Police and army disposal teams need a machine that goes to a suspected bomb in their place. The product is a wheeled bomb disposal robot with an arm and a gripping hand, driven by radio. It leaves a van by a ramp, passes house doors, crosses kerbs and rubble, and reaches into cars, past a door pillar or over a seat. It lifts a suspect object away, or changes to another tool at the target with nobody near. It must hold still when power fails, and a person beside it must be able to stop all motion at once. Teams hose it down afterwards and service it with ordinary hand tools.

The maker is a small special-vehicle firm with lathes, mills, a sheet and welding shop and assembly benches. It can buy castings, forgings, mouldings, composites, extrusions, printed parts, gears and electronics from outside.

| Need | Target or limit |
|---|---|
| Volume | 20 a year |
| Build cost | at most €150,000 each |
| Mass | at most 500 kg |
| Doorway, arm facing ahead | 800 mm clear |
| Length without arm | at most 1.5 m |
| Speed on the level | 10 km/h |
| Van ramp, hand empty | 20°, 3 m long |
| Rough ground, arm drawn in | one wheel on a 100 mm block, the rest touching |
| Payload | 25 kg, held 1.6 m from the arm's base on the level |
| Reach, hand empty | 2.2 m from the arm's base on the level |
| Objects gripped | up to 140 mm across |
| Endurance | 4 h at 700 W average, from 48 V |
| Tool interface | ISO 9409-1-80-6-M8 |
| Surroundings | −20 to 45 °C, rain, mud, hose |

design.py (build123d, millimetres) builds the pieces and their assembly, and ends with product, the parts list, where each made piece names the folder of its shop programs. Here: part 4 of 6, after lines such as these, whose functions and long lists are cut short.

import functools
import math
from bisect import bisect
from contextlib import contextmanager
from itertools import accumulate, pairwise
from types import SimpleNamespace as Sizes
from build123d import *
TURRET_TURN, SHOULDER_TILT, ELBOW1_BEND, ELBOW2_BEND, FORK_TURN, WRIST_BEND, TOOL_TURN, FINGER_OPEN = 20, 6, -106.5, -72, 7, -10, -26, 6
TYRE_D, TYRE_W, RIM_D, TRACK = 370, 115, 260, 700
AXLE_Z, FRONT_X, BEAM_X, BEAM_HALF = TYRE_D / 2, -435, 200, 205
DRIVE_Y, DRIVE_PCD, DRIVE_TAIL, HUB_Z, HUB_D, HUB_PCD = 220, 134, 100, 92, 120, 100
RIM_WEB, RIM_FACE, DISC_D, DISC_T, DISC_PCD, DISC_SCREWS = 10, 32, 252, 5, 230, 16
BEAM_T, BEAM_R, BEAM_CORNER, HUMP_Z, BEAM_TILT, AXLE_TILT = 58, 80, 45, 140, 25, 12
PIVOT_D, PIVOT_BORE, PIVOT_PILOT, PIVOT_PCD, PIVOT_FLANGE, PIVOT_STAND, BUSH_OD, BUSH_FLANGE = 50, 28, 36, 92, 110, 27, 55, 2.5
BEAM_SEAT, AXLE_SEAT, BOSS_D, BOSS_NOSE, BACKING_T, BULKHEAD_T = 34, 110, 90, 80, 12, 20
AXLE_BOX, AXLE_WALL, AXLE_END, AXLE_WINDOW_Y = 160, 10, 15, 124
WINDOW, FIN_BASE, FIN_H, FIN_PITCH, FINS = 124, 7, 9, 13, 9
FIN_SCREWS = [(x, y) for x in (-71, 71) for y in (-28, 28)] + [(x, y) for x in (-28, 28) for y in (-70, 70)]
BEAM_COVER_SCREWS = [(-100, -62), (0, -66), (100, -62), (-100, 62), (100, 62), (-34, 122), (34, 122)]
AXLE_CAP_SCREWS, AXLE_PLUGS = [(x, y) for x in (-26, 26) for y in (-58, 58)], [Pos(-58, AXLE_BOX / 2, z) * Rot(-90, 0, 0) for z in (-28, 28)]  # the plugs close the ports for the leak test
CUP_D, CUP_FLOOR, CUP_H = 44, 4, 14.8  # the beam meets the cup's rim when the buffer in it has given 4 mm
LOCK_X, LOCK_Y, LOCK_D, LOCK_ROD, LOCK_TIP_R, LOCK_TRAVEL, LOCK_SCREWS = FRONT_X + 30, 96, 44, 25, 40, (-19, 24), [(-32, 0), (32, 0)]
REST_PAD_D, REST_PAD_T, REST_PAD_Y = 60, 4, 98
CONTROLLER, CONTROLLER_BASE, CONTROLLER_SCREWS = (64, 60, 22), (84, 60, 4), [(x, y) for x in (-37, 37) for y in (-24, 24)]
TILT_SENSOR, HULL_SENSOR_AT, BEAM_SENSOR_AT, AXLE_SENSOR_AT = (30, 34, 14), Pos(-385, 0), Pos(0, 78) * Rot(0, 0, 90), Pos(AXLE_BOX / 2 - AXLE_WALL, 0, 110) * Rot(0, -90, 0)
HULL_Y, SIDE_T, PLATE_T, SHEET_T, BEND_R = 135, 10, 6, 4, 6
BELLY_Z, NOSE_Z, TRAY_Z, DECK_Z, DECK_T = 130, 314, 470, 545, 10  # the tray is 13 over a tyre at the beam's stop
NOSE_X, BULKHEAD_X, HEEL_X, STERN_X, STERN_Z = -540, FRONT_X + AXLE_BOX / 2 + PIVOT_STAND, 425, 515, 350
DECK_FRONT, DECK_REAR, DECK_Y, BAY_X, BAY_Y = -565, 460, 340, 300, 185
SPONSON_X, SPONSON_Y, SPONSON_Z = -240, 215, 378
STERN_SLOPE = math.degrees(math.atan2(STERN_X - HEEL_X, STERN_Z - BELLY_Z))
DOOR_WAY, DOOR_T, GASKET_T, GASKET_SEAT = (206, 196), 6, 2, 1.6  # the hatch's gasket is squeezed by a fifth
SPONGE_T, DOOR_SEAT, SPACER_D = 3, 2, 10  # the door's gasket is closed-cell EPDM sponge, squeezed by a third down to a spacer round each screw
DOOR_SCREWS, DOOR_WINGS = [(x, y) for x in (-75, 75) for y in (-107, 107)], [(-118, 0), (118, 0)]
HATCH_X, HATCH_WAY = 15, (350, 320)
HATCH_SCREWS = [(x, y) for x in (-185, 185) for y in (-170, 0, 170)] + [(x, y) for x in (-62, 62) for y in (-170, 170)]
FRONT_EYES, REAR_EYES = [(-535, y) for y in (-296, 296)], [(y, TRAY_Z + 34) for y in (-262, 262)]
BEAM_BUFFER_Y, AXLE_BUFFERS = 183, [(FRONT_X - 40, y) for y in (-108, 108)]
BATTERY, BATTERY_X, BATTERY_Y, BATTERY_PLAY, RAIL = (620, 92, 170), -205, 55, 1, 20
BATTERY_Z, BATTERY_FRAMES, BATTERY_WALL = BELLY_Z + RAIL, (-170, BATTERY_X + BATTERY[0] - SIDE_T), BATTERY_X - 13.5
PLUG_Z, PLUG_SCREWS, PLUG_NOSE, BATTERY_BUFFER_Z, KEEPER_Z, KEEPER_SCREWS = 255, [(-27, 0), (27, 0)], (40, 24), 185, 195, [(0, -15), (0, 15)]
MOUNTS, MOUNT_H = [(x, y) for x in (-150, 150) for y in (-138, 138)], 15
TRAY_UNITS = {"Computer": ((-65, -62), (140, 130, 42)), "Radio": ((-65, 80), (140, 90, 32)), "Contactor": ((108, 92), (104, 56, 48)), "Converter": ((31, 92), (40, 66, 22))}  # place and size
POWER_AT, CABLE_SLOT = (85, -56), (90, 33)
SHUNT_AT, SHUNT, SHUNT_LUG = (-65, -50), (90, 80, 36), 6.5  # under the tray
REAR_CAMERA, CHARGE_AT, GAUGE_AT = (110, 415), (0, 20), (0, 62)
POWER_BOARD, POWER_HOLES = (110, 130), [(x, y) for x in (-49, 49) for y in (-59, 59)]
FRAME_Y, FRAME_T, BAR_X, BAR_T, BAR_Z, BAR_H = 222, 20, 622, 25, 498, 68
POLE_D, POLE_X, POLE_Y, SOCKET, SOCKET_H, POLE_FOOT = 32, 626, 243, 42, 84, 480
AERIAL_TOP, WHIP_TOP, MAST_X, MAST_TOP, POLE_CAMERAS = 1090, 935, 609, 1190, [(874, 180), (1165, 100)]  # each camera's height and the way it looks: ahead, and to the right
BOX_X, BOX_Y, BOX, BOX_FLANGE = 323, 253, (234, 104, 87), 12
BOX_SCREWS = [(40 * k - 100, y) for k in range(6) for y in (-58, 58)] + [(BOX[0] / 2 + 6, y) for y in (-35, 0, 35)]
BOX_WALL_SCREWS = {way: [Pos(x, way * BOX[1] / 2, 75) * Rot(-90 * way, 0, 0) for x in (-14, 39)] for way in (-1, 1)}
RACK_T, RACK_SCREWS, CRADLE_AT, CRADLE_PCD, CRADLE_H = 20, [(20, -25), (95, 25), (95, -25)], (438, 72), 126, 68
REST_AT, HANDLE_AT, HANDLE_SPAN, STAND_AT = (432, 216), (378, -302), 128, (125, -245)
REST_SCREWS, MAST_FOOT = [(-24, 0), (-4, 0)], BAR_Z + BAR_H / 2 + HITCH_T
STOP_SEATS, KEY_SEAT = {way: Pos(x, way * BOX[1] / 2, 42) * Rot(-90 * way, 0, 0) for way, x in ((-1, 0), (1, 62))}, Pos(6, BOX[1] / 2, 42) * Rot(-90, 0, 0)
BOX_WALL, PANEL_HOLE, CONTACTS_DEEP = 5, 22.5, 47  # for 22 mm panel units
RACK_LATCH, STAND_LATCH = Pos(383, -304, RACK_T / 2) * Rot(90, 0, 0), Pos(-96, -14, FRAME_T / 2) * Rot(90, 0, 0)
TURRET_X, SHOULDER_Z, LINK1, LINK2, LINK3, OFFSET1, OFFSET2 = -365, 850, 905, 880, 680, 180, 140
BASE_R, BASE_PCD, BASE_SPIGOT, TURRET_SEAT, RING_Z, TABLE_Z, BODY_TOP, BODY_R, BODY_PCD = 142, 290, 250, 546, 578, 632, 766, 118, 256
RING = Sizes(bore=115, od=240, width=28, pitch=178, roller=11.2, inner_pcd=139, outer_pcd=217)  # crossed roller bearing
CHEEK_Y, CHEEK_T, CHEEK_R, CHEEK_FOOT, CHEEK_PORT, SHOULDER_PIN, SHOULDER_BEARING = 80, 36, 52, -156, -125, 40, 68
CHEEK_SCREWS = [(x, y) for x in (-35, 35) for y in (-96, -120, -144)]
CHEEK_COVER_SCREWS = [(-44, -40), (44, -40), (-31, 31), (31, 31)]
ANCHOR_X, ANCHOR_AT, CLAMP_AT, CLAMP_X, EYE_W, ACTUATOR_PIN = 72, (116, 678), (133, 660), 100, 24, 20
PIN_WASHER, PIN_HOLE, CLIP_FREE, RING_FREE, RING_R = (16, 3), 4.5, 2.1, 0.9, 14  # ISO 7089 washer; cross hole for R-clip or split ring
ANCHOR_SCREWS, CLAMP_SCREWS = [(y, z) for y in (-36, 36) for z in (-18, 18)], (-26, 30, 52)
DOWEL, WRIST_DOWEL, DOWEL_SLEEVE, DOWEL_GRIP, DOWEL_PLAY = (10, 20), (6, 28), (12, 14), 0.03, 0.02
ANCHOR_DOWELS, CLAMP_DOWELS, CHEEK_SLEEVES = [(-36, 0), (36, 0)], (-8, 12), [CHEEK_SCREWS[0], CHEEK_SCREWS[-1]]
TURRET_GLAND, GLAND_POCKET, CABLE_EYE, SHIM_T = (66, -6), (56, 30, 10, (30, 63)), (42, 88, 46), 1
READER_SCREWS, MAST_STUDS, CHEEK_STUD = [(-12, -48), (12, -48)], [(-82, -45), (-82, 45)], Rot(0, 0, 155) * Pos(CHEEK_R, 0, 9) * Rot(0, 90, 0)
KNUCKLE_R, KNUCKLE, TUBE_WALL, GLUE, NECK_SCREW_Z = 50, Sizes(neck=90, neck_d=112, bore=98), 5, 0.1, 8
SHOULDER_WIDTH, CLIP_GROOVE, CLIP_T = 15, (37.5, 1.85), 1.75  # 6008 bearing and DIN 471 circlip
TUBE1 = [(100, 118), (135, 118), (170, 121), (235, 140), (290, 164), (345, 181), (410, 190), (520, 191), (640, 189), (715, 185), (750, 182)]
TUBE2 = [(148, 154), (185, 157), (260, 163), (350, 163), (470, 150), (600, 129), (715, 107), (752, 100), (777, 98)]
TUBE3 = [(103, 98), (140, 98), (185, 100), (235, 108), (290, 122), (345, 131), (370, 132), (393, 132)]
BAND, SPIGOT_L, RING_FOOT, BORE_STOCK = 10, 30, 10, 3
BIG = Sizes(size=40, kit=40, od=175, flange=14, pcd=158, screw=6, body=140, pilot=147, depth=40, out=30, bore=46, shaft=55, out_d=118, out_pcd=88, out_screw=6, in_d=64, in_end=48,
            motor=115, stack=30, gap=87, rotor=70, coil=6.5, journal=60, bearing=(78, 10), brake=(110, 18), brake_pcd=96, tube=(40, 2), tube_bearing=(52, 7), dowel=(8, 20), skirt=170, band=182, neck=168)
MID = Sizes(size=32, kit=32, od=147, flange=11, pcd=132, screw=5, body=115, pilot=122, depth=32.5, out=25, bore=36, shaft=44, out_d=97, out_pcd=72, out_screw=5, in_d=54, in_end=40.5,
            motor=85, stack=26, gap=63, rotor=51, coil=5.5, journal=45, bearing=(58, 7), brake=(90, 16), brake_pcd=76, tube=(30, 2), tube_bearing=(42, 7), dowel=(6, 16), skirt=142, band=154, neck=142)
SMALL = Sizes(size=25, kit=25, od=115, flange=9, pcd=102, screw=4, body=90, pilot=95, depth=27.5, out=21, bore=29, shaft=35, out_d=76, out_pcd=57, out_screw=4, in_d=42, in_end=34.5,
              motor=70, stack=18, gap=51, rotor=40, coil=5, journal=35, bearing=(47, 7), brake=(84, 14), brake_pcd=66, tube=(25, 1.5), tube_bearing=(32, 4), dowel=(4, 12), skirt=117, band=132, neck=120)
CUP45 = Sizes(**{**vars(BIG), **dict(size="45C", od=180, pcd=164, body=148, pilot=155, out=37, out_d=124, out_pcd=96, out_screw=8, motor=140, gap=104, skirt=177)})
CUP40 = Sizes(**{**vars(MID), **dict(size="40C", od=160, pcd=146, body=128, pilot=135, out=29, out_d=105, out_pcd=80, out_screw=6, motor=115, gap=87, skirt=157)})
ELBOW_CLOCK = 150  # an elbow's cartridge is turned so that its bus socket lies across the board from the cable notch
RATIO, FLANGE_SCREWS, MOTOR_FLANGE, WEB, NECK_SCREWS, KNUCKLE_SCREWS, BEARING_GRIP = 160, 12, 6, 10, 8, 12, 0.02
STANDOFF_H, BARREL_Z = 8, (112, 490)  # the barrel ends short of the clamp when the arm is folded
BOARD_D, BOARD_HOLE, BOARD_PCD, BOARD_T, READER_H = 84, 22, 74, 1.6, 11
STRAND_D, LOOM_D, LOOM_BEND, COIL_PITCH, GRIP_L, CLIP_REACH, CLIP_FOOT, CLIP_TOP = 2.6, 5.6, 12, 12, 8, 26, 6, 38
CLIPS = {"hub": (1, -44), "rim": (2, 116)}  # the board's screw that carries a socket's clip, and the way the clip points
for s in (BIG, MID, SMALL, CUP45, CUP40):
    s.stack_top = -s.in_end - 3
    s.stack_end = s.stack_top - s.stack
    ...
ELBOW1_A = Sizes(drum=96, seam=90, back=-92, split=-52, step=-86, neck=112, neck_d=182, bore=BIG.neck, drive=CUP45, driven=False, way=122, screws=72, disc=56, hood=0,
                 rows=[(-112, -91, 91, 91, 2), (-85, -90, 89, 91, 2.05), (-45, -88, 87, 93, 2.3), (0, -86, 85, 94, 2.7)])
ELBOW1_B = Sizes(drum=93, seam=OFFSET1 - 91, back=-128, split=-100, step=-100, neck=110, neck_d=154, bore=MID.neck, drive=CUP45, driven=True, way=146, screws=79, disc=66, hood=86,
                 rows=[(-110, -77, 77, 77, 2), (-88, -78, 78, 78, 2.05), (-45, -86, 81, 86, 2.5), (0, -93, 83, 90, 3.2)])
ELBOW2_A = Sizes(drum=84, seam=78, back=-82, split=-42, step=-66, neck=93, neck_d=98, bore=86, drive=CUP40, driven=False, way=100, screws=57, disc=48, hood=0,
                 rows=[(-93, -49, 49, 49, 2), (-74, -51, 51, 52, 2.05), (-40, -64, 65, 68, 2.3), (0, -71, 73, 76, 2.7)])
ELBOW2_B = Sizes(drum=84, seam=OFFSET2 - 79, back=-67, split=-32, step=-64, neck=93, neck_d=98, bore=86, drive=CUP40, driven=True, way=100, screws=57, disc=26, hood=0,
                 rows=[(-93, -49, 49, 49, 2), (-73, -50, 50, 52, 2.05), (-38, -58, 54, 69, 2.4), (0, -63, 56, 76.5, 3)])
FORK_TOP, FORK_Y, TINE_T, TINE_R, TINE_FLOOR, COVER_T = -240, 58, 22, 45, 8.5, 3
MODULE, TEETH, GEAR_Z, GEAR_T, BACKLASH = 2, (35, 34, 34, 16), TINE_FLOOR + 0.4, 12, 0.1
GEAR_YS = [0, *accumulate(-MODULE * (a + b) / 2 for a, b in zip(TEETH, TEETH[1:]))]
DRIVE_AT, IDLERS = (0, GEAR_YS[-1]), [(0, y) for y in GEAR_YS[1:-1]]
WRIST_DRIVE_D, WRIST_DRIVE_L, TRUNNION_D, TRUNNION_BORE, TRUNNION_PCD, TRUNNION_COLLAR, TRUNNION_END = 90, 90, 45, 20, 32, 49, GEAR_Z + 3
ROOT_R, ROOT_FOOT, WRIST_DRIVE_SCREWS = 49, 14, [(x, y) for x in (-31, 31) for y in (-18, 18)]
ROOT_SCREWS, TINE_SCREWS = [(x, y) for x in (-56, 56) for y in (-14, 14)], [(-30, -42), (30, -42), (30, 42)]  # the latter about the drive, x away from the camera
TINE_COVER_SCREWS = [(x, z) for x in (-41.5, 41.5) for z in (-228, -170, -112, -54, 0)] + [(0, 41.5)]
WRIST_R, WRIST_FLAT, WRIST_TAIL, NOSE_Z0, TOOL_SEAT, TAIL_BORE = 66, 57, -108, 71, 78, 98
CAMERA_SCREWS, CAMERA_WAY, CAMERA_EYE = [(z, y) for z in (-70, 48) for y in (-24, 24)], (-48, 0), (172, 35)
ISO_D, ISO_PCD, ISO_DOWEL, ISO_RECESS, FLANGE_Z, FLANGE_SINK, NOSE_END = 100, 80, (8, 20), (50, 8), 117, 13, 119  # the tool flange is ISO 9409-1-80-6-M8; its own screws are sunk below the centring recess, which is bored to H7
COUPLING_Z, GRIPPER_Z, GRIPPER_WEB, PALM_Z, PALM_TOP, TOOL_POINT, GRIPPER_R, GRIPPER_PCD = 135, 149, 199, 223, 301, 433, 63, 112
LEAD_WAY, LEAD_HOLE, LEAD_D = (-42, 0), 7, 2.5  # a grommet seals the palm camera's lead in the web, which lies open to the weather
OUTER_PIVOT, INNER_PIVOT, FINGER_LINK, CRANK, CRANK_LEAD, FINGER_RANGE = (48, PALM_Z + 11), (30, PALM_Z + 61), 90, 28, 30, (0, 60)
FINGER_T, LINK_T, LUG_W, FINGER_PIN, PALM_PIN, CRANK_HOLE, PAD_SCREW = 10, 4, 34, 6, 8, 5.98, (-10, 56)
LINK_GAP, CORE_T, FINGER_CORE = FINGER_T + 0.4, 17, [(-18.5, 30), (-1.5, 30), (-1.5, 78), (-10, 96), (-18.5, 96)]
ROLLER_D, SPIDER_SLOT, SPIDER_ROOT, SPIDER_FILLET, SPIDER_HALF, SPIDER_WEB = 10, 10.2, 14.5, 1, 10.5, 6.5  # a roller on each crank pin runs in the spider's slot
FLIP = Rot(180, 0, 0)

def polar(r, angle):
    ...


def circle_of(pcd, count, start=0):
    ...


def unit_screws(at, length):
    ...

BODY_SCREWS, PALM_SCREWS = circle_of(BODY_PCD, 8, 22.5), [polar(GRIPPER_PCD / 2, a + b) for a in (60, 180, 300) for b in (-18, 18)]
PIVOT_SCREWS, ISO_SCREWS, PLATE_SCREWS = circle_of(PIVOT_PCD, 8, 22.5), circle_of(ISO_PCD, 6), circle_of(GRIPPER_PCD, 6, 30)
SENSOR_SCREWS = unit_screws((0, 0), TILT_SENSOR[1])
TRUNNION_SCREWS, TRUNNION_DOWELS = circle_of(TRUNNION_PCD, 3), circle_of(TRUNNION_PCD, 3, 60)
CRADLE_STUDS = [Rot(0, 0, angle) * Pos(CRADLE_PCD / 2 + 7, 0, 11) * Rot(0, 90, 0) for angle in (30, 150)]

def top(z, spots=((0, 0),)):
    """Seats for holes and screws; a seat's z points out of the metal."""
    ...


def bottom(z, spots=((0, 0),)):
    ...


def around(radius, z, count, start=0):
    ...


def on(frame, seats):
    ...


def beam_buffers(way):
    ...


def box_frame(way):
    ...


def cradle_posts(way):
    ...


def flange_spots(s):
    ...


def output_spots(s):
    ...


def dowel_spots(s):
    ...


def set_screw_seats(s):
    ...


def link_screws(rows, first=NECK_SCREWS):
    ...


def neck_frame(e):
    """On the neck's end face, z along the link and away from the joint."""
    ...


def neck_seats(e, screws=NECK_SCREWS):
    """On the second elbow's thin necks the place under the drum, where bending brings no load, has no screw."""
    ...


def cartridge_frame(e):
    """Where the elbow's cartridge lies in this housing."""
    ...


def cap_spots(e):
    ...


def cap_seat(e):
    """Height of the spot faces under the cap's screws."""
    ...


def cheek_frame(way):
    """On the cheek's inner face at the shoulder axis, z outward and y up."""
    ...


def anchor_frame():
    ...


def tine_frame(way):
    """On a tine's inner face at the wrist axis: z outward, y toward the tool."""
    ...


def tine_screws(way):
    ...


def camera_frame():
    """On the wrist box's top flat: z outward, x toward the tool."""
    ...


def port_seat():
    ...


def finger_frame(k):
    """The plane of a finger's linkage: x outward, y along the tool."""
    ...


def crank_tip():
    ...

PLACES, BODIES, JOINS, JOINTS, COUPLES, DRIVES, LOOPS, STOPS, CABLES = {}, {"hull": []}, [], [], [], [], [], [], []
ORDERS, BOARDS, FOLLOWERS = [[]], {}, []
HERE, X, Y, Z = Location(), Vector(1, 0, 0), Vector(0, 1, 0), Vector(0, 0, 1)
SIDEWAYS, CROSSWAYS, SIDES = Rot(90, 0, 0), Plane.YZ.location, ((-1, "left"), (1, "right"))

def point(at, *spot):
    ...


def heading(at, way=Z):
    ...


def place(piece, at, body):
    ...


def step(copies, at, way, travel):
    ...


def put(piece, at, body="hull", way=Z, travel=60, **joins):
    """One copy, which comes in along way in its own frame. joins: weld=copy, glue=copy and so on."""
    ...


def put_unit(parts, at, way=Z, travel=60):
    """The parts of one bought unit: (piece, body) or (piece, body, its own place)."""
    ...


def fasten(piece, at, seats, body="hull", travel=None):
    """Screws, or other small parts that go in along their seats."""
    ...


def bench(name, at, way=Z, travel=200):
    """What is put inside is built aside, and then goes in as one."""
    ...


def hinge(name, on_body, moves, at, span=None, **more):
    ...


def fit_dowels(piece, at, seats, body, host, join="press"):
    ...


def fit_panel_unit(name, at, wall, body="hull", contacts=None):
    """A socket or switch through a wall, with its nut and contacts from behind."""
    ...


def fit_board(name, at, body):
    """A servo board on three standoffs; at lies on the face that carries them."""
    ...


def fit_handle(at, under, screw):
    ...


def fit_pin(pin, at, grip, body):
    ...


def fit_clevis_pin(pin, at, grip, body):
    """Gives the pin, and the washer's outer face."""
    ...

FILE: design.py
def fit_electrics():
    for y in (-BATTERY_Y, BATTERY_Y):
        wall = Pos(BATTERY_WALL, y, 0) * CROSSWAYS
        put("Battery socket", wall * Pos(0, PLUG_Z), travel=22)
        fasten("Button screw M5x16", wall * Pos(0, PLUG_Z), top(6, PLUG_SCREWS))
        put("Buffer", wall * Pos(0, BATTERY_BUFFER_Z), travel=22)
        put("Battery", Pos(BATTERY_X, y, 0) * CROSSWAYS, travel=900)
    keeper = Pos(BATTERY_X + BATTERY[0], 0, KEEPER_Z) * CROSSWAYS
    put("Battery keeper", keeper, travel=100)
    fasten("Cap screw M6x16", keeper, top(PLATE_T, KEEPER_SCREWS))
    tray = TRAY
    fasten("Rubber mount", tray, top(-MOUNT_H, MOUNTS), travel=12)
    with bench("electronics", HERE, travel=130):
        put("Electronics tray", tray)
        for name, (spot, size) in TRAY_UNITS.items():
            put(name, tray * Pos(*spot, SHEET_T))
            fasten("Button screw M4x10", tray, top(SHEET_T + 3, unit_screws(spot, size[1])))
        put("Shunt regulator", tray * Pos(*SHUNT_AT) * FLIP)
        fasten("Button screw M4x10", tray, bottom(-SHUNT_LUG, unit_screws(SHUNT_AT, SHUNT[1])))
        board = tray * Pos(*POWER_AT, SHEET_T)
        fasten("Standoff", board, top(0, POWER_HOLES), travel=8)
        put("Power board", board * Pos(0, 0, STANDOFF_H))
        fasten("Button screw M3x6", board, top(STANDOFF_H + BOARD_T, POWER_HOLES))
    fasten("Mount nut", tray, top(SHEET_T, MOUNTS), travel=10)
    hatch, door = Pos(HATCH_X, 0, DECK_Z), STERN * Pos(0, 0, PLATE_T)
    put("Hatch gasket", hatch)
    with bench("hatch", hatch, travel=40):
        put("Hatch lid", hatch * Pos(0, 0, GASKET_SEAT))
        fit_handle(hatch * Pos(0, 0, GASKET_SEAT + PLATE_T) * Rot(0, 0, 90), PLATE_T, "Button screw M6x16")
    fasten("Button screw M5x16", hatch, top(GASKET_SEAT + PLATE_T, HATCH_SCREWS))
    put("Door gasket", door, travel=20)
    fasten("Door spacer", door, top(0, DOOR_SCREWS + DOOR_WINGS), travel=10)
    with bench("door", door, travel=30):
        panel = put("Battery door", door * Pos(0, 0, DOOR_SEAT))
        put("Charge gauge", door * Pos(*GAUGE_AT, DOOR_SEAT + DOOR_T), glue=panel)
        fit_handle(door * Pos(0, -45, DOOR_SEAT + DOOR_T), DOOR_T, "Button screw M6x16")
        fit_panel_unit("Socket", door * Pos(*CHARGE_AT, DOOR_SEAT + DOOR_T), DOOR_T)
    fasten("Button screw M5x16", door, top(DOOR_SEAT + DOOR_T, DOOR_SCREWS))
    fasten("Wing screw", door, top(DOOR_SEAT + DOOR_T, DOOR_WINGS), travel=18)

def fit_rack():
    for way, side in SIDES:
        with bench(f"{side} control box", box_frame(way), travel=20):
            put(f"Control box {side}", box_frame(way))
            fit_panel_unit("Stop button", box_frame(way) * STOP_SEATS[way], BOX_WALL, contacts="Stop contacts")
            if way > 0:
                fit_panel_unit("Key switch", box_frame(way) * KEY_SEAT, BOX_WALL, contacts="Key contacts")
    for way in (-1, 1):
        fasten("Button screw M5x12", box_frame(way), top(5, BOX_SCREWS))
        fasten("Button screw M4x10", box_frame(way), BOX_WALL_SCREWS[way])
    rack = Pos(0, 0, DECK_Z + BOX[2])
    with bench("rack", rack, travel=40):
        put("Rack plate", rack)
        fit_handle(rack * Pos(*HANDLE_AT, RACK_T), 5, "Button screw M6x16")
    fasten("Latch plunger", rack, [RACK_LATCH], travel=14)
    for way in (-1, 1):
        fasten("Cap screw M6x25", box_frame(way), top(BOX[2] + RACK_T - 7, RACK_SCREWS))
        fasten("Cradle post", rack, top(RACK_T, cradle_posts(way)), travel=10)
        ring = rack * Pos(CRADLE_AT[0], way * CRADLE_AT[1], RACK_T + CRADLE_H) * Rot(0, 0, 90 - 90 * way)
        with bench(f"cradle {way + 2}", ring, travel=20):
            put("Cradle ring", ring)
            fasten("Cradle stud", ring, CRADLE_STUDS, travel=18)
        fasten("Cap screw M5x90", rack, top(RACK_T + CRADLE_H + 10, cradle_posts(way)))
        rest = rack * Pos(REST_AT[0], way * REST_AT[1], RACK_T)
        put("Guide pin", rest * Pos(26, 0, 52), press=put("Tool rest", rest))
        fasten("Cap screw M5x50", rest, top(40, REST_SCREWS))
    stand = Pos(*STAND_AT, DECK_Z)
    put("Tool stand", stand)
    plate = put("Stand plate", stand * Pos(0, 0, 58))
    fasten("Cap screw M6x80", stand, top(58 + FRAME_T - 7, circle_of(64, 3)))
    put("Stand cap", stand * Pos(0, 0, 58 + FRAME_T), glue=plate)
    fasten("Latch plunger", stand * Pos(0, 0, 58), [STAND_LATCH], travel=14)


def fit_poles():
    grip = around(POLE_D / 2 + 6, 0, 1)
    for way, name in ((-1, "Aerial pole"), (1, "Whip pole")):
        foot = Pos(POLE_X, way * POLE_Y, 0)
        tube = put(name, foot * Pos(0, 0, POLE_FOOT), travel=90)
        fasten("Set screw M5x6", foot * Pos(0, 0, BAR_Z - BAR_H / 2 + SOCKET_H - 14), grip)
        put("Pole sleeve", foot * Pos(0, 0, BAR_Z - BAR_H / 2 + SOCKET_H), travel=560, glue=tube)
    head = Pos(POLE_X, POLE_Y, WHIP_TOP)
    put("Pole cap", head, glue=tube)
    put("Whip aerial", head * Pos(0, 0, 14))
    head = Pos(POLE_X, -POLE_Y, AERIAL_TOP)
    put("Aerial bracket", head)
    put("Clamping lever", head * around(SOCKET / 2, -12, 1)[0])
    put_unit([("Aerial spring", "hull"), ("Aerial coil", "hull"), ("Aerial ferrule", "hull"), ("Aerial rod", "hull")], head * Pos(-34, 0, 14))
    foot = Pos(MAST_X, 0, MAST_FOOT)
    put("Mast foot", foot)
    fasten("Cap screw M5x16", foot, top(8, circle_of(60, 4, 45)))
    tube = put("Camera pole", foot * Pos(0, 0, 10), travel=80)
    fasten("Set screw M6x6", foot * Pos(0, 0, 50) * Rot(0, 0, 90), grip)
    for (z, turn_by), roll in zip(POLE_CAMERAS, (0, 90)):
        collar = Pos(MAST_X, 0, z) * Rot(0, 0, turn_by)
        put("Camera collar", collar, travel=MAST_TOP - z + 30)
        fasten("Set screw M6x6", collar * Rot(0, 0, 180), grip)
        put("Pole camera", collar * around(22.5, 0, 1)[0] * Rot(0, 0, roll))
    put("Pole plug", Pos(MAST_X, 0, MAST_TOP), glue=tube)


def fit_bushes(at, length, body, seat):
    put("Pivot bush", at * Pos(0, 0, PIVOT_STAND) * FLIP, body, press=seat, travel=20)
    put("Pivot bush", at * Pos(0, 0, PIVOT_STAND + length), body, press=seat, travel=70)


def fit_pivot(name, at):
    pin = put(name, at)
    fasten("Cap screw M10x35", at, top(12, PIVOT_SCREWS))
    put("Pivot seal", at, press=pin, travel=150)
    put("Pin grommet", at, press=pin, travel=160)


def fit_tilt_sensor(at, body):
    put("Tilt sensor", at, body, travel=30)
    fasten("Button screw M4x10", at, top(3, SENSOR_SCREWS), body)


def fit_lock_nut(at, length):
    put("Lock nut", at * Pos(0, 0, PIVOT_STAND + length + BUSH_FLANGE + 0.2))


def fit_fin_cover(wheel, at, body):
    """The cover is the heat sink of the wheel's controller, which is plugged to its motor before the cover is closed."""
    with bench(f"{wheel} cover", at, travel=30):
        put("Fin cover", at, body)
        put("Wheel controller", at * FLIP, body)
        fasten("Button screw M3x8", at * FLIP, top(CONTROLLER_BASE[2], CONTROLLER_SCREWS), body)
    fasten("Button screw M5x16", at, top(FIN_BASE, FIN_SCREWS), body)
    BOARDS[wheel] = body, at * FLIP


def fit_wheel_motor(name, at, carrier):
    drive = put_unit([("Wheel motor", carrier), ("Wheel hub", name)], at)
    fasten("Cap screw M8x20", at, top(10, circle_of(DRIVE_PCD, 6, 30)), carrier)
    hinge(name, carrier, name, Pos(at.position) * SIDEWAYS)
    DRIVES.append({"joint": name, "by": drive, "rated": 38, "peak": 120, "speed": 1030, "brake": True})  # 0.1 N m/A through 25 to 1: 17 and 53 A, and 45 V at 12 km/h


def fit_wheel(name, at):
    hub = at * Pos(0, 0, HUB_Z)
    with bench(name, at, travel=120):
        rim = put("Rim", hub, name)
        tyre = put("Tyre", at * Pos(0, 0, TRACK / 2 - TYRE_W / 2 - DRIVE_Y), name, travel=130, glue=rim)
    fasten("Cap screw M10x25", hub, top(RIM_WEB, circle_of(HUB_PCD, 6)), name)
    put("Hub disc", hub * Pos(0, 0, RIM_FACE), name)
    fasten("Countersunk screw M5x12", hub, top(RIM_FACE + DISC_T, circle_of(DISC_PCD, DISC_SCREWS)), name)
    return [name, tyre]


def fit_beam(way, side):
    beam, facing = f"{side} beam", Rot(0, 0, 90 + 90 * way) * SIDEWAYS
    pivot = Pos(BEAM_X, way * HULL_Y, AXLE_Z) * facing
    inner = pivot * Pos(0, 0, PIVOT_STAND)
    ends = {f"{side} {name} wheel": (x, Pos(BEAM_X + x, way * DRIVE_Y, AXLE_Z) * facing) for x, name in ((-BEAM_HALF, "middle"), (BEAM_HALF, "rear"))}
    fasten("Buffer", HERE, bottom(SPONSON_Z - CUP_FLOOR, beam_buffers(way)), travel=35)
    fit_pivot("Pivot pin", pivot)
    with bench(beam, pivot, travel=80):
        copy = put("Rocking beam", inner, beam)
        fit_bushes(pivot, BEAM_SEAT, beam, copy)
        for wheel, (x, at) in ends.items():
            fit_wheel_motor(wheel, at, beam)
            fit_fin_cover(wheel, Pos(x, 0, 0) * inner * Rot(0, 0, 180 * (x * way > 0)) * FLIP, beam)
    fit_lock_nut(pivot, BEAM_SEAT)
    fit_tilt_sensor(inner * Pos(0, 0, BEAM_SEAT) * BEAM_SENSOR_AT, beam)
    put("Beam cover", inner * Pos(0, 0, BEAM_T), beam, travel=100)
    fasten("Button screw M4x10", inner, top(BEAM_T + COVER_T, BEAM_COVER_SCREWS), beam)
    hinge(beam, "hull", beam, Pos(pivot.position) * SIDEWAYS, (-BEAM_TILT, BEAM_TILT), holds_by="load")  # it rocks where the ground isn't level
    STOPS.extend({"joint": beam, "at": at, "between": [copy, f"Buffer cup-{way + 2 + k}"]} for k, at in enumerate((-BEAM_TILT, BEAM_TILT)))
    return [fit_wheel(wheel, at) for wheel, (_, at) in ends.items()]


def fit_front_axle():
    pivot, axle, centre = Pos(BULKHEAD_X, 0, AXLE_Z) * Rot(0, 0, 180) * CROSSWAYS, "front axle", Pos(FRONT_X, 0, AXLE_Z)
    front = Pos(-AXLE_BOX / 2, 0, 0) * centre * Rot(0, 0, 180) * CROSSWAYS
    buffers, rods, wheels = fasten("Buffer", HERE, bottom(NOSE_Z - PLATE_T, AXLE_BUFFERS), travel=22), {}, []
    for way, side in SIDES:
        lock, at = f"{side} axle lock", Pos(LOCK_X, way * LOCK_Y, NOSE_Z - PLATE_T)
        case, rods[way] = put_unit([("Axle lock", "hull"), ("Axle lock rod", lock)], at, -Z, 100)
        fasten("Cap screw M6x20", at, bottom(-3.5, LOCK_SCREWS))
        JOINTS.append({"name": lock, "type": "slide", "on": "hull", "moves": lock, "at": point(at), "axis": heading(at), "range": list(LOCK_TRAVEL)})
        STOPS.extend({"joint": lock, "at": end, "between": [rods[way], case]} for end in LOCK_TRAVEL)
    fit_pivot("Axle pin", pivot)
    ends = {way: Pos(0, way * DRIVE_Y, 0) * centre * Rot(0, 0, 90 + 90 * way) * SIDEWAYS for way in (-1, 1)}
    with bench(axle, pivot, travel=240):
        box = put("Axle box", centre * SIDEWAYS, axle)
        for at in ends.values():
            put("Axle end", at, axle, weld=box)
        fit_bushes(pivot, AXLE_SEAT, axle, put("Axle boss", pivot * Pos(0, 0, PIVOT_STAND), axle, way=-Z, travel=170, weld=box))
        for way, side in SIDES:
            rest = put("Rest pad", Pos(LOCK_X, way * REST_PAD_Y, AXLE_Z + AXLE_BOX / 2), axle, travel=14)
            FOLLOWERS.append({"joint": f"{side} axle lock", "between": [rods[way], rest], "toward": -1})
    fit_lock_nut(pivot, AXLE_SEAT)
    fit_tilt_sensor(centre * SIDEWAYS * AXLE_SENSOR_AT, axle)
    put("Axle cap", front, axle)
    fasten("Button screw M5x12", front, top(SHEET_T, AXLE_CAP_SCREWS), axle)
    fasten("Button screw M6x16", centre * SIDEWAYS, AXLE_PLUGS, axle)
    hinge(axle, "hull", axle, pivot, (-AXLE_TILT, AXLE_TILT), holds_by="load")
    STOPS.extend({"joint": axle, "at": at, "between": [box, buffer]} for at, buffer in zip((AXLE_TILT, -AXLE_TILT), buffers))
    for way, side in SIDES:
        wheel = f"{side} front wheel"
        fit_wheel_motor(wheel, ends[way], axle)
        fit_fin_cover(wheel, Pos(0, way * AXLE_WINDOW_Y, 0) * front * Rot(0, 0, 90 + 90 * way), axle)
        wheels.append(fit_wheel(wheel, ends[way]))
    return wheels


def clip_frame(socket):
    screw, angle = CLIPS[socket]
    return Pos(*circle_of(BOARD_PCD, 3)[screw]) * Rot(0, 0, angle)


def fit_cartridge(joint, s, at, out, host, driven, speed, slip_ring=False, clips=()):
    """Builds a cartridge on the bench and screws it into its host. out is its frame as the driven link has turned it.
    A roll holds the loom by clips at these sockets and by a grip at its output; an elbow by a grip under its board."""
    rotor, n, kit = f"{joint} rotor", s.size, s.kit
    with bench(f"{joint} drive", at, travel=185):
        reducer = put_unit([(f"Reducer housing {n}", host), (f"Reducer output {n}", driven, out), (f"Wave generator {n}", rotor)], at)
        with bench(f"{joint} shaft", at, way=-Z, travel=60):
            shaft = put(f"Rotor shaft {kit}", at, rotor)
            tail = put_unit([(f"Tube bearing outer ring {kit}", rotor), (f"Tube bearing inner ring {kit}", driven)], at * Pos(0, 0, s.tube_seat))
        fasten("Set screw M4x4", at, set_screw_seats(s), rotor)
        magnets = put(f"Motor rotor {n}", at, rotor, way=-Z, travel=90, glue=shaft)
        with bench(f"{joint} motor", at, way=-Z, travel=130):
            housing = put(f"Motor housing {n}", at, host)
            rings = put_unit([(f"Rotor bearing outer ring {kit}", host), (f"Rotor bearing inner ring {kit}", rotor)], at * Pos(0, 0, s.wall - s.bearing[1]), travel=100)
            stator = put(f"Motor stator {n}", at, host, travel=95, glue=housing)
        JOINS.extend([[rings[0], housing, "glue"], [rings[1], shaft, "press"], [tail[0], shaft, "press"]])
        brake = put_unit([(f"Brake body {kit}", host), (f"Brake disc {kit}", rotor)], at, -Z)
        fasten("Cap screw M4x12", at, bottom(s.tail - 6, circle_of(s.brake_pcd, 3, 60)), host)
        JOINS.append([brake[1], shaft, "glue"])
        put(f"Motor encoder {kit}", at, rotor, way=-Z, glue=shaft)
        tube = put(f"Cable tube {n}", out, driven, travel=165, glue=reducer[1])
        JOINS.append([tail[1], tube, "glue"])
        if joint != "turret":  # the dowels slide in and are bonded with retaining compound, as a press would load the reducer's bearing
            fit_dowels(f"Output dowel {kit}", out, top(s.out - s.dowel[1] / 2, dowel_spots(s)), driven, reducer[1], "glue")
        put(f"Output encoder {kit}", out, driven, way=-Z, glue=tube)
        back = at * Pos(0, 0, s.brake_end) * FLIP
        reader = put(f"Encoder reader {kit}", back, host)
        if clips:
            put(f"Cable grip {kit}", out * Pos(0, 0, s.out - GRIP_L), driven, travel=20, press=tube)
        elif s in (CUP45, CUP40):
            put("Cable grip 25", back, host, travel=20, press=reader)
        board = put("Servo board", back * Pos(0, 0, READER_H), host)
        clipped = [CLIPS[socket][0] for socket in clips]
        fasten("Cap screw M3x18", back, top(READER_H + BOARD_T, [spot for k, spot in enumerate(circle_of(BOARD_PCD, 3)) if k not in clipped]), host)
        for socket in clips:
            foot = back * Pos(0, 0, READER_H + BOARD_T) * clip_frame(socket)
            put("Cable clip", foot, host, travel=20)
            fasten("Cap screw M3x25", foot, top(CLIP_FOOT), host)
        BOARDS[joint] = host, back * Pos(0, 0, READER_H + BOARD_T)
        lay_motor_leads(joint, s, at)
        if slip_ring:
            capsule = put_unit([("Slip ring body", host), ("Slip ring rotor", driven)], back)
            JOINS.extend([[capsule[0], board, "glue"], [capsule[1], tube, "glue"]])
    fasten(FLANGE_SCREW[s.screw], at, top(s.flange, flange_spots(s)), host)
    if joint != "turret":
        put(f"Lip seal {n}", at, host, press=reducer[0], travel=30)
    hinge(rotor, host, rotor, at)
    COUPLES.append({"follows": rotor, "drive": joint, "ratio": -RATIO, "between": [reducer[2], reducer[1]], "unit": True})
    DRIVES.append({"joint": joint, "by": [stator, magnets], "rated": TORQUES[n][0], "peak": TORQUES[n][1], "speed": speed, "brake": True})


FLANGE_SCREW = {6: "Cap screw M6x35", 5: "Cap screw M5x28", 4: "Cap screw M4x25"}
OUTPUT_SCREW = {8: "Cap screw M8x25", 6: "Cap screw M6x20", 5: "Cap screw M5x20", 4: "Cap screw M4x16"}
# The reducers' average and repeated peak torques. Most turn at a third of the speed of their nominal rating or less, and the motors give the average
# for good through 160 to 1 at 65 to 70 percent. The brakes hold the peak at rest.
# In size 40C the motor sets the rating (4.5 N m) and the brake the peak (4 N m).
TORQUES = {"45C": (810, 1147), "40C": (490, 640), 40: (580, 841), 32: (280, 484), 25: (140, 215)}


def fit_on_output(piece, at, s, out, body):
    step([place(piece, at, body)], out, Z, 40)
    fasten(OUTPUT_SCREW[s.out_screw], out, top(s.out + WEB, output_spots(s)), body)


def fit_cap(name, e, at, body):
    put(name, at, body, way=-Z)
    fasten("Cap screw M4x16", at, bottom(cap_seat(e), cap_spots(e)), body)


def joint_frame(link, along, x, z):
    return link * Plane((0, 0, along), x_dir=x, z_dir=z).location


STERN = Pos((HEEL_X + STERN_X) / 2, 0, (BELLY_Z + STERN_Z) / 2) * Rot(0, STERN_SLOPE, 0) * CROSSWAYS
REAR_FACE = Pos(BAR_X + BAR_T, 0, BAR_Z) * CROSSWAYS
TRAY = Pos(HATCH_X, 0, TRAY_Z + SHEET_T + MOUNT_H)
HULL_SENSOR = Pos(0, 0, NOSE_Z + SIDE_T) * HULL_SENSOR_AT
EYE_SEATS, RING_SEATS = [at * Rot(0, 0, 90) for at in bottom(TRAY_Z, FRONT_EYES)], on(CROSSWAYS, top(DECK_REAR, REAR_EYES))
# Each link's frame: z along the link, y along its elbow
BASE = Pos(TURRET_X, 0, 0)
TURRET = BASE * Rot(0, 0, TURRET_TURN)
UPPER = TURRET * Pos(0, 0, SHOULDER_Z) * Rot(0, SHOULDER_TILT, 0)
MIDDLE = UPPER * Pos(0, OFFSET1, LINK1) * Rot(0, ELBOW1_BEND, 0)
FORE = MIDDLE * Pos(0, -OFFSET2, LINK2) * Rot(0, ELBOW2_BEND, 0)
FORK = FORE * Pos(0, 0, LINK3) * Rot(0, 0, FORK_TURN)
WRIST = FORK * Rot(0, WRIST_BEND, 0)
HAND = WRIST * Rot(0, 0, TOOL_TURN)
FUSE_AT = WRIST * Pos(0, 0, WRIST_TAIL - 14)
KNUCKLE_AT, HEAD1, YOKE1, HEAD2, YOKE2 = joint_frame(UPPER, 0, -Z, Y), joint_frame(UPPER, LINK1, Z, Y), joint_frame(MIDDLE, 0, -Z, -Y), joint_frame(MIDDLE, LINK2, Z, -Y), joint_frame(FORE, 0, -Z, Y)
ROLL1, ROLL2, ROLL3 = UPPER * Pos(0, 0, TUBE1[-1][0] + RING_FOOT), MIDDLE * Pos(0, 0, TUBE2[0][0] - RING_FOOT) * FLIP, FORE * Pos(0, 0, TUBE3[-1][0] + RING_FOOT)
ROD_PIN = Pos(0, 0, SHOULDER_Z) * Rot(0, SHOULDER_TILT, 0) * Pos(CLAMP_AT[0], 0, CLAMP_AT[1])
ACTUATOR_RUN = ROD_PIN.position - Vector(ANCHOR_AT[0], 0, ANCHOR_AT[1])
ACTUATOR = TURRET * Pos(ANCHOR_AT[0], 0, ANCHOR_AT[1]) * Rot(0, math.degrees(math.atan2(ACTUATOR_RUN.X, ACTUATOR_RUN.Z)), 0)
ALONG_Y = Rot(-90, 0, 0)


def fit_turret():
    put("Turret base", BASE)
    fasten("Cap screw M10x35", BASE, top(DECK_Z + 12, circle_of(BASE_PCD, 12, 15)))
    seat = Pos(0, 0, TURRET_SEAT) * Rot(0, 0, 180)
    fit_cartridge("turret", BIG, BASE * seat, TURRET * seat, "hull", "turret", 20)
    ring = Pos(0, 0, RING_Z)
    put_unit([("Turret bearing outer ring", "hull"), ("Turret bearing inner ring", "turret", TURRET * ring)], BASE * ring)
    fasten("Cap screw M8x35", BASE * ring, top(RING.width - 8.6, circle_of(RING.outer_pcd, 12)))
    put("Turret seal", BASE * ring * Pos(0, 0, RING.width), glue="Turret base-1")
    put("Turret shim", TURRET * seat * Pos(0, 0, BIG.out), "turret")
    put("Turret table", TURRET, "turret")
    fasten(OUTPUT_SCREW[BIG.out_screw], TURRET * seat, top(BIG.out + WEB, output_spots(BIG)), "turret")
    fasten("Cap screw M8x35", TURRET, top(TABLE_Z - 8.5, circle_of(RING.inner_pcd, 12)), "turret")
    with bench("turret body", TURRET, travel=30):
        put("Turret body", TURRET, "turret")
        fit_board("shoulder", TURRET * Pos(0, 0, BODY_TOP - 16) * FLIP, "turret")
    fasten("Cap screw M8x25", TURRET, top(TABLE_Z + 12, BODY_SCREWS), "turret")
    fasten("Gland", TURRET * anchor_frame(), top(0, [TURRET_GLAND]), "turret", 12)
    fasten("Mast stud", TURRET, top(BODY_TOP, MAST_STUDS), "turret", 14)
    put("Anchor", TURRET * anchor_frame(), "turret", Y, 130)
    fasten("Cap screw M8x25", TURRET * anchor_frame(), top(14, ANCHOR_SCREWS), "turret")
    fit_dowels("Dowel", TURRET * anchor_frame(), top(-DOWEL[1] / 2, ANCHOR_DOWELS), "turret", "Turret body-1")
    hinge("turret", "hull", "turret", TURRET * seat, (-90 - TURRET_TURN, 270 - TURRET_TURN))  # the ends of its travel lie to the side, away from the work ahead and the rack astern


def fit_shoulder():
    link, inner_rings = "upper link", []
    for way in (-1, 1):
        at = TURRET * cheek_frame(way)
        fit_dowels("Dowel sleeve", at, top(-DOWEL_SLEEVE[1] / 2, CHEEK_SLEEVES), "turret", "Turret body-1")
        with bench(f"cheek {way + 2}", at, travel=30):
            cheek = put("Cheek", at, "turret")
            outer, inner = put_unit([("Shoulder bearing outer ring", "turret"), ("Shoulder bearing inner ring", link)], at, -Z)
        JOINS.append([outer, cheek, "press"])
        inner_rings.append(inner)
        fasten("Cap screw M8x50", at, top(CHEEK_T - 5, CHEEK_SCREWS), "turret")
    with bench(link, UPPER, travel=120):
        tube = put("Upper link", UPPER, link)
        put("Drive ring 40", ROLL1, link, glue=tube)
        put("Shoulder ring", KNUCKLE_AT * neck_frame(KNUCKLE), link, way=-Z, glue=tube)
        fasten("Countersunk screw M5x12", UPPER, link_screws(TUBE1, KNUCKLE_SCREWS), link)
        put("Knuckle", KNUCKLE_AT, link, way=X)
        fasten("Countersunk screw M5x16", KNUCKLE_AT, neck_seats(KNUCKLE, KNUCKLE_SCREWS), link)
        clamp = UPPER * Pos(CLAMP_X, 0, CLAMP_AT[1]) * CROSSWAYS
        fit_dowels("Dowel", clamp, top(-DOWEL[1] / 2, [(0, z) for z in CLAMP_DOWELS]), link, tube)
        put("Actuator clamp", clamp, link)
        fasten("Cap screw M8x20", clamp, top(7, [(0, z) for z in CLAMP_SCREWS]), link)
    pin = put("Shoulder pin", KNUCKLE_AT, link, way=-Z, travel=230)
    put("Circlip", KNUCKLE_AT * Pos(0, 0, CHEEK_Y + SHOULDER_WIDTH + 0.1), link, travel=30, snap=pin)
    JOINS.extend([ring, pin, "glue"] for ring in inner_rings)
    fasten("Set screw M8x25", KNUCKLE_AT, around(SHOULDER_PIN / 2 + 25, 60, 1, 90), link)
    fasten("Cheek stud", TURRET * cheek_frame(-1), [CHEEK_STUD], "turret", 12)
    right = TURRET * cheek_frame(1)
    put("Shoulder encoder", right, link, glue=pin)
    put("Shoulder reader", right * Pos(0, 0, 18), "turret")
    fasten("Cap screw M3x14", right, top(26, READER_SCREWS), "turret")
    for way in (-1, 1):
        at = TURRET * cheek_frame(way) * Pos(0, 0, CHEEK_T)
        with bench(f"cheek cover {way + 2}", at, travel=30):
            put("Cheek cover", at, "turret")
            fit_panel_unit("Socket", at * Pos(0, CHEEK_PORT + 8, SHEET_T), SHEET_T, "turret")
        fasten("Countersunk screw M4x12", at, top(SHEET_T, CHEEK_COVER_SCREWS), "turret")
    eye = ACTUATOR * Pos(0, 0, ACTUATOR_RUN.length)
    actuator = put_unit([("Actuator case", "actuator"), ("Actuator barrel", "actuator"), ("Actuator rod", "actuator rod", eye)], ACTUATOR, X, 80)
    for at, body in ((ACTUATOR, "turret"), (eye, link)):
        pin, washer = fit_clevis_pin("Actuator pin", at * SIDEWAYS * Pos(0, 0, 25), 50, body)
        ring = place("Split ring", washer * Pos(0, RING_R - 1.25, RING_FREE), body)
        ORDERS[-1].append({"put": [ring], "in_place": "opened"})
        JOINS.append([ring, pin, "linked"])
    hinge("shoulder", "turret", link, UPPER * ALONG_Y, (-2, 88))
    hinge("actuator swing", "turret", "actuator", ACTUATOR * ALONG_Y, (-5, 90))
    JOINTS.append({"name": "actuator stroke", "type": "slide", "on": "actuator", "moves": "actuator rod", "at": point(eye), "axis": heading(ACTUATOR), "range": [-290, 10]})
    LOOPS.append({"between": ["actuator rod", link], "at": point(eye), "axis": heading(ACTUATOR, Y)})
    DRIVES.append({"joint": "shoulder", "by": [actuator[0], actuator[2]], "rated": 1300, "peak": 1820, "speed": 10, "brake": True})

def fit_arm():
    fit_cartridge("upper roll", BIG, ROLL1, ROLL1, "upper link", "head", 20, clips=["hub"])
    fit_on_output("Neck ring 40", ROLL1, BIG, ROLL1, "head")
    put("First elbow housing", HEAD1, "head", way=X)
    fasten("Countersunk screw M5x16", HEAD1, neck_seats(ELBOW1_A), "head")
    hinge("upper roll", "upper link", "head", ROLL1, (-180, 180))

    out = YOKE1 * cartridge_frame(ELBOW1_B)
    fit_cartridge("first elbow", CUP45, HEAD1 * cartridge_frame(ELBOW1_A) * Rot(0, 0, ELBOW_CLOCK), out, "head", "yoke", 20)
    fit_on_output("First elbow yoke", YOKE1, CUP45, out, "yoke")
    hinge("first elbow", "head", "yoke", MIDDLE * ALONG_Y, (-170 - ELBOW1_BEND, 170 - ELBOW1_BEND))

    link = "middle link"
    with bench(link, MIDDLE, travel=40):
        tube = put("Middle link", MIDDLE, link)
        put("Drive ring 32", ROLL2, link, glue=tube)
        put("End ring", HEAD2 * neck_frame(ELBOW2_A), link, way=-Z, glue=tube)
        fasten("Countersunk screw M5x12", MIDDLE, link_screws(TUBE2), link)
        fit_cartridge("middle roll", MID, ROLL2, ROLL2, link, "yoke", 25, clips=["hub"])
        fit_on_output("Neck ring 32", ROLL2, MID, ROLL2, "yoke")
    fasten("Countersunk screw M5x16", YOKE1, neck_seats(ELBOW1_B), "yoke")
    hinge("middle roll", "yoke", link, ROLL2 * FLIP, (-180, 180))
    put("Second elbow housing", HEAD2, link, way=X)
    fasten("Countersunk screw M5x16", HEAD2, neck_seats(ELBOW2_A), link)

    out, fore = YOKE2 * cartridge_frame(ELBOW2_B), "fore link"
    fit_cartridge("second elbow", CUP40, HEAD2 * cartridge_frame(ELBOW2_A) * Rot(0, 0, ELBOW_CLOCK), out, link, fore, 25)
    fit_on_output("Second elbow yoke", YOKE2, CUP40, out, fore)
    hinge("second elbow", link, fore, FORE * ALONG_Y, (-170 - ELBOW2_BEND, 170 - ELBOW2_BEND))
    with bench(fore, FORE, travel=40):
        tube = put("Fore link", FORE, fore)
        put("End ring", YOKE2 * neck_frame(ELBOW2_B), fore, way=-Z, glue=tube)
        put("Drive ring 25", ROLL3, fore, glue=tube)
        fasten("Countersunk screw M5x12", FORE, link_screws(TUBE3), fore)
    fasten("Countersunk screw M5x16", YOKE2, neck_seats(ELBOW2_B), fore)
    fit_cap("First elbow cap", ELBOW1_A, HEAD1, "head")
    fit_cap("First yoke cap", ELBOW1_B, YOKE1, "yoke")
    fit_cap("Second elbow cap", ELBOW2_A, HEAD2, link)
    fit_cap("Second yoke cap", ELBOW2_B, YOKE2, fore)

    out = ROLL3 * Rot(0, 0, FORK_TURN)
    fit_cartridge("fork roll", SMALL, ROLL3, out, fore, "fork", 30, clips=["hub", "rim"])
    fit_on_output("Fork band", out, SMALL, out, "fork")
    hinge("fork roll", fore, "fork", ROLL3, (-180 - FORK_TURN, 180 - FORK_TURN))


def gear_turns():
    """How far each gear of the train is turned, so that its teeth lie in the gaps of the one before."""
    turns = [WRIST_BEND]
    for before, teeth in zip(TEETH, TEETH[1:]):
        turns.append(90 - (0.5 - (-90 - turns[-1]) * before / 360 % 1) * 360 / teeth)
    return turns


def fit_wrist():
    fork, box, bodies = "fork", "wrist box", ["wrist", "first idler", "second idler", "wrist pinion"]
    put("Fork root", FORK, fork)
    fasten("Cap screw M6x25", FORK, top(FORK_TOP + ROOT_FOOT, ROOT_SCREWS), fork)
    left, right = FORK * tine_frame(-1), FORK * tine_frame(1)
    axes = [right * Pos(0, y) * Rot(0, 0, turn_by) for y, turn_by in zip(GEAR_YS, gear_turns())]
    drive = put_unit([("Wrist drive", fork), ("Wrist drive shaft", bodies[-1], axes[-1])], right * Pos(*DRIVE_AT), travel=120)
    tines = {-1: put("Cable tine", left, fork, travel=30)}
    fasten("Countersunk screw M6x20", left, top(TINE_FLOOR, tine_screws(-1)), fork)
    with bench("tine", right, travel=30):
        tines[1] = put("Tine", right, fork)
        stubs = fasten("Idler stub", right, top(TINE_FLOOR, IDLERS), fork, 20)
        fasten("Countersunk screw M8x20", right, bottom(0, IDLERS), fork)
    fasten("Countersunk screw M6x20", right, top(TINE_FLOOR, tine_screws(1)), fork)
    fasten("Countersunk screw M5x16", right * Pos(*DRIVE_AT), top(TINE_FLOOR, WRIST_DRIVE_SCREWS), fork)
    seat = Pos(0, 0, TOOL_SEAT)
    with bench(box, WRIST, travel=220):
        copy = put("Wrist box", WRIST, box)
        fit_cartridge("tool roll", SMALL, WRIST * seat, HAND * seat, box, "hand", 60, slip_ring=True)
        tail = WRIST * Pos(0, 0, WRIST_TAIL) * FLIP
        with bench("tail cap", tail, travel=40):
            cap = put("Tail cap", tail, box)
            put("Branch fuse", FUSE_AT, box, travel=30, glue=cap)
        fasten("Cap screw M4x12", tail, top(6, circle_of(112, 4, 45)), box)
        with bench("wrist camera", WRIST * camera_frame(), travel=30):
            housing = put("Camera housing", WRIST * camera_frame(), box)
            put("Video unit", WRIST * camera_frame() * Pos(-11, 0, 49), box, way=-Z, glue=housing)
            put("Camera", WRIST * camera_frame() * around(*CAMERA_EYE, 1)[0], box, glue=housing)
        fasten("Cap screw M4x25", WRIST * camera_frame(), top(20, CAMERA_SCREWS), box)
    trunnions = {}
    for way, side in SIDES:  # each bearing is pressed onto its trunnion on the bench; the two slide into the tine as one, and the outer ring is bonded with retaining compound
        at = FORK * tine_frame(way)
        with bench(f"{side} trunnion", at, travel=30):
            trunnions[way] = put("Trunnion", WRIST * tine_frame(way) * Pos(0, 0, WRIST_FLAT - FORK_Y), box)
            outer, inner = put_unit([("Rotor bearing outer ring 32", fork), ("Rotor bearing inner ring 32", box)], at * Pos(0, 0, TINE_FLOOR - MID.bearing[1]), -Z, 20)
        JOINS.extend([[inner, trunnions[way], "press"], [outer, tines[way], "glue"]])
    put("Cable bush", WRIST * tine_frame(-1) * Pos(0, 0, TRUNNION_END), box, travel=20, press=trunnions[-1])
    fasten("Button screw M6x22", WRIST * tine_frame(-1), top(TRUNNION_END, TRUNNION_SCREWS), box)
    gears, face = [put("Wrist gear", axes[0], box)], GEAR_Z + GEAR_T
    fit_dowels("Wrist dowel", axes[0], top(face - 2 - WRIST_DOWEL[1], TRUNNION_DOWELS), box, copy)
    fasten("Button screw M6x28", axes[0], top(face - 4, TRUNNION_SCREWS), box)
    for body, at, stub in zip(bodies[1:], axes[1:], stubs):
        with bench(body, at, travel=30):
            gears.append(put("Idler gear", at, body))
            cup, race = put_unit([("Needle bearing", body), ("Needle bearing inner ring", fork)], at, travel=20)
        JOINS.extend([[cup, gears[-1], "press"], [race, stub, "glue"]])
    gears.append(drive[1])
    for way in (-1, 1):
        at = FORK * tine_frame(way) * Pos(0, 0, TINE_T)
        put("Tine cover", at, fork)
        fasten("Button screw M3x8", at, top(COVER_T, TINE_COVER_SCREWS), fork)
    hinge("wrist", fork, box, WRIST * ALONG_Y, (-120 - WRIST_BEND, 120 - WRIST_BEND))
    hinge("tool roll", box, "hand", WRIST * seat)
    for k in (1, 2, 3):
        hinge(bodies[k], fork, bodies[k], axes[k])
        COUPLES.append({"follows": bodies[k], "drive": bodies[k - 1], "ratio": -TEETH[k - 1] / TEETH[k], "between": [gears[k], gears[k - 1]]})
    DRIVES.append({"joint": "wrist", "by": drive, "rated": 130, "peak": 180, "speed": 30, "brake": True})  # 64 N m through 16 to 35 teeth at 93 percent; the peak is held to what the teeth bear


def spider_z(angle):
    return OUTER_PIVOT[1] + polar(CRANK, 180 + CRANK_LEAD - angle)[1]


def fit_finger(k):
    """A parallelogram of two pairs of links; the spider turns the outer pair by its crank."""
    plane, crank, rocker, finger, swing = HAND * finger_frame(k), f"crank {k + 1}", f"rocker {k + 1}", f"finger {k + 1}", Rot(0, 0, -FINGER_OPEN)
    outer, inner = plane * Pos(*OUTER_PIVOT) * swing, plane * Pos(*INNER_PIVOT) * swing
    tip, grip = inner * Pos(0, FINGER_LINK) * swing.inverse(), LINK_GAP + 2 * LINK_T
    for piece, at, link in (("Inner link", inner, rocker), ("Outer link", outer, crank)):
        with bench(link, plane, way=X, travel=70):
            bush = put("Link bush", at, link)
            plates = [put(piece, at * Pos(0, 0, z), link, way=way, press=bush) for z, way in ((LINK_GAP / 2, Z), (-grip / 2, -Z))]
            if link == crank:
                put("Crank roller", at * Pos(*crank_tip()), link, way=-X, travel=20)
                pin = put("Crank pin", at * Pos(*crank_tip(), -9), link)
                JOINS.extend([pin, plate, "press"] for plate in plates)
        fit_pin("Palm pin", at * swing.inverse() * Pos(0, 0, LUG_W / 2), LUG_W, "hand")
    with bench(finger, plane, way=Y, travel=70):
        put("Finger", tip, finger)
        core = put("Finger core", tip, finger, way=Y)
        put("Finger pad", tip, finger, way=Y, travel=70, glue=core)
        fasten("Button screw M4x10", tip, top(CORE_T / 2, [PAD_SCREW]), finger)
    for at in (outer, inner):
        fit_pin("Finger pin", at * Pos(0, FINGER_LINK, grip / 2), grip, finger)
    span = (FINGER_OPEN - FINGER_RANGE[1] - 1, FINGER_OPEN - FINGER_RANGE[0] + 1)
    hinge(crank, "hand", crank, outer, span)
    hinge(rocker, "hand", rocker, inner, span)
    hinge(finger, rocker, finger, tip, (-span[1], -span[0]))
    LOOPS.append({"between": [crank, finger], "at": point(outer, 0, FINGER_LINK, 0), "axis": heading(plane)})
    LOOPS.append({"between": ["spider", crank], "type": "slot", "along": heading(plane, X), "at": point(outer, *crank_tip(), 0), "axis": heading(plane)})


def fit_gripper():
    hand = "hand"
    with bench("tool flange", HAND, travel=60):  # its dowel is pressed in on the bench, as a press would load the reducer's bearing
        flange = put("Tool flange", HAND, hand)
        fit_dowels("Output dowel 40", HAND, top(FLANGE_Z - ISO_DOWEL[1] / 2, [(0, ISO_PCD / 2)]), hand, flange)
    fasten("Cap screw M4x12", HAND, top(FLANGE_Z - FLANGE_SINK, output_spots(SMALL)), hand)
    put("Tool changer", HAND, hand)
    fasten("Cap screw M8x20", HAND, top(COUPLING_Z - 8.3, ISO_SCREWS), hand)
    web, slots = HAND * Pos(0, 0, GRIPPER_WEB), HAND * Pos(0, 0, spider_z(FINGER_OPEN))
    with bench("gripper", HAND, travel=30):
        body = put("Gripper body", HAND, hand)
        put("Lead grommet", web * Pos(*LEAD_WAY), hand, travel=30, press=body)
        drive = put_unit([("Gripper drive", hand), ("Gripper screw", "spider", slots * Pos(0, 0, -SPIDER_HALF))], web, -Z)
        fasten("Button screw M5x16", web, top(7, circle_of(58, 3, 60)), hand)
        put("Changer plate", HAND, hand, way=-Z)
        fasten("Cap screw M4x16", HAND, bottom(COUPLING_Z + 6, PLATE_SCREWS), hand)
        put("Port cap", HAND * port_seat()[0], hand, press=body)
        with bench("palm", HAND, travel=30):
            palm = put("Palm", HAND, hand)
            put("Spider", slots, "spider", way=-Z)
            for k in range(3):
                fit_finger(k)
        fasten("Cap screw M4x12", HAND, top(PALM_Z + 5, PALM_SCREWS), hand)
        fasten("Button screw M6x16", slots, top(SPIDER_WEB - SPIDER_HALF), "spider", 100)
        put("Palm camera", HAND * Pos(0, 0, PALM_TOP), hand, glue=palm, travel=40)
    JOINTS.append({"name": "grip", "type": "slide", "on": hand, "moves": "spider", "at": point(slots), "axis": heading(HAND), "range": [spider_z(angle) - spider_z(FINGER_OPEN) for angle in FINGER_RANGE]})
    DRIVES.append({"joint": "grip", "by": drive, "rated": 3200, "peak": 3500, "speed": 20, "brake": True})



UPRIGHT, INWARD = (34.5, 10), (28, 3.5)  # where the leads leave the plugs; they are threaded with crimped contacts, and the housings go on last


def via(body, at, *spots):
    return [(body, Vector(point(at, *spot))) for spot in spots]


def lay(d, way, finish):
    CABLES.append({"d": d, "finish": finish, "through": [[body, list(spot), list(ahead)] for body, spot, ahead in way]})


def bent(legs, radius):
    """Straight runs through the legs' points, with a bend at each: of this radius, or the point's own, as far as the runs allow. Gives (body, point, heading)."""
    bodies, spots, radii = zip(*((*stop, radius)[:3] for leg in legs for stop in leg))
    runs = [after - before for before, after in pairwise(spots)]
    turns = [0, *(math.tan(math.radians(come.get_angle(go)) / 2) for come, go in pairwise(runs)), 0]
    way = [(bodies[0], spots[0], runs[0].normalized())]
    for k in range(1, len(runs)):
        come, go = runs[k - 1].normalized(), runs[k].normalized()
        r = min(radii[k], *(runs[i].length / (turns[i] + turns[i + 1] + 1e-9) for i in (k - 1, k)))
        crest = (go - come).normalized() * r * (math.hypot(1, turns[k]) - 1) if turns[k] > 0.4 else None
        way += [(bodies[k], spots[k] + off, ahead) for off, ahead in ((come * -r * turns[k], come), (crest, (come + go).normalized()), (go * r * turns[k], go)) if off is not None]
    way.append((bodies[-1], spots[-1], runs[-1].normalized()))
    return [way[0], *(stop for before, stop in pairwise(way) if (stop[1] - before[1]).length > 0.2)]


def cable(d, *legs, finish="black rubber", bend=None):
    """A cable through the points of its legs; at each it heads from the point before to the point after. With bend, it runs straight between bends of that radius."""
    if bend:
        return lay(d, bent(legs, bend), finish)
    bodies, spots = zip(*(stop for leg in legs for stop in leg))
    lay(d, zip(bodies, spots, ((after - before).normalized() for before, after in zip(spots[:1] + spots[:-1], spots[1:] + spots[-1:]))), finish)


def loom(*legs, bend=LOOM_BEND):
    """The bus: 48 V and its return, each 2.5 mm2 in ETFE and spliced to three contacts of the plug, and a strand for CAN, RUN and video."""
    way = bent(legs, bend)
    for k, colour in enumerate(("red", "black", "grey")):
        aside, before, strand = Plane(way[0][1], z_dir=way[0][2]).x_dir.rotate(Axis((0, 0, 0), way[0][2]), 120 * k), way[0][2], []
        for body, spot, ahead in way:
            aside, before = aside - (before + ahead) * (aside.dot(ahead) / (1 + before.dot(ahead))), ahead
            strand.append((body, spot + aside * (LOOM_D - STRAND_D) / 2, ahead))
        lay(STRAND_D, strand, f"{colour} rubber")
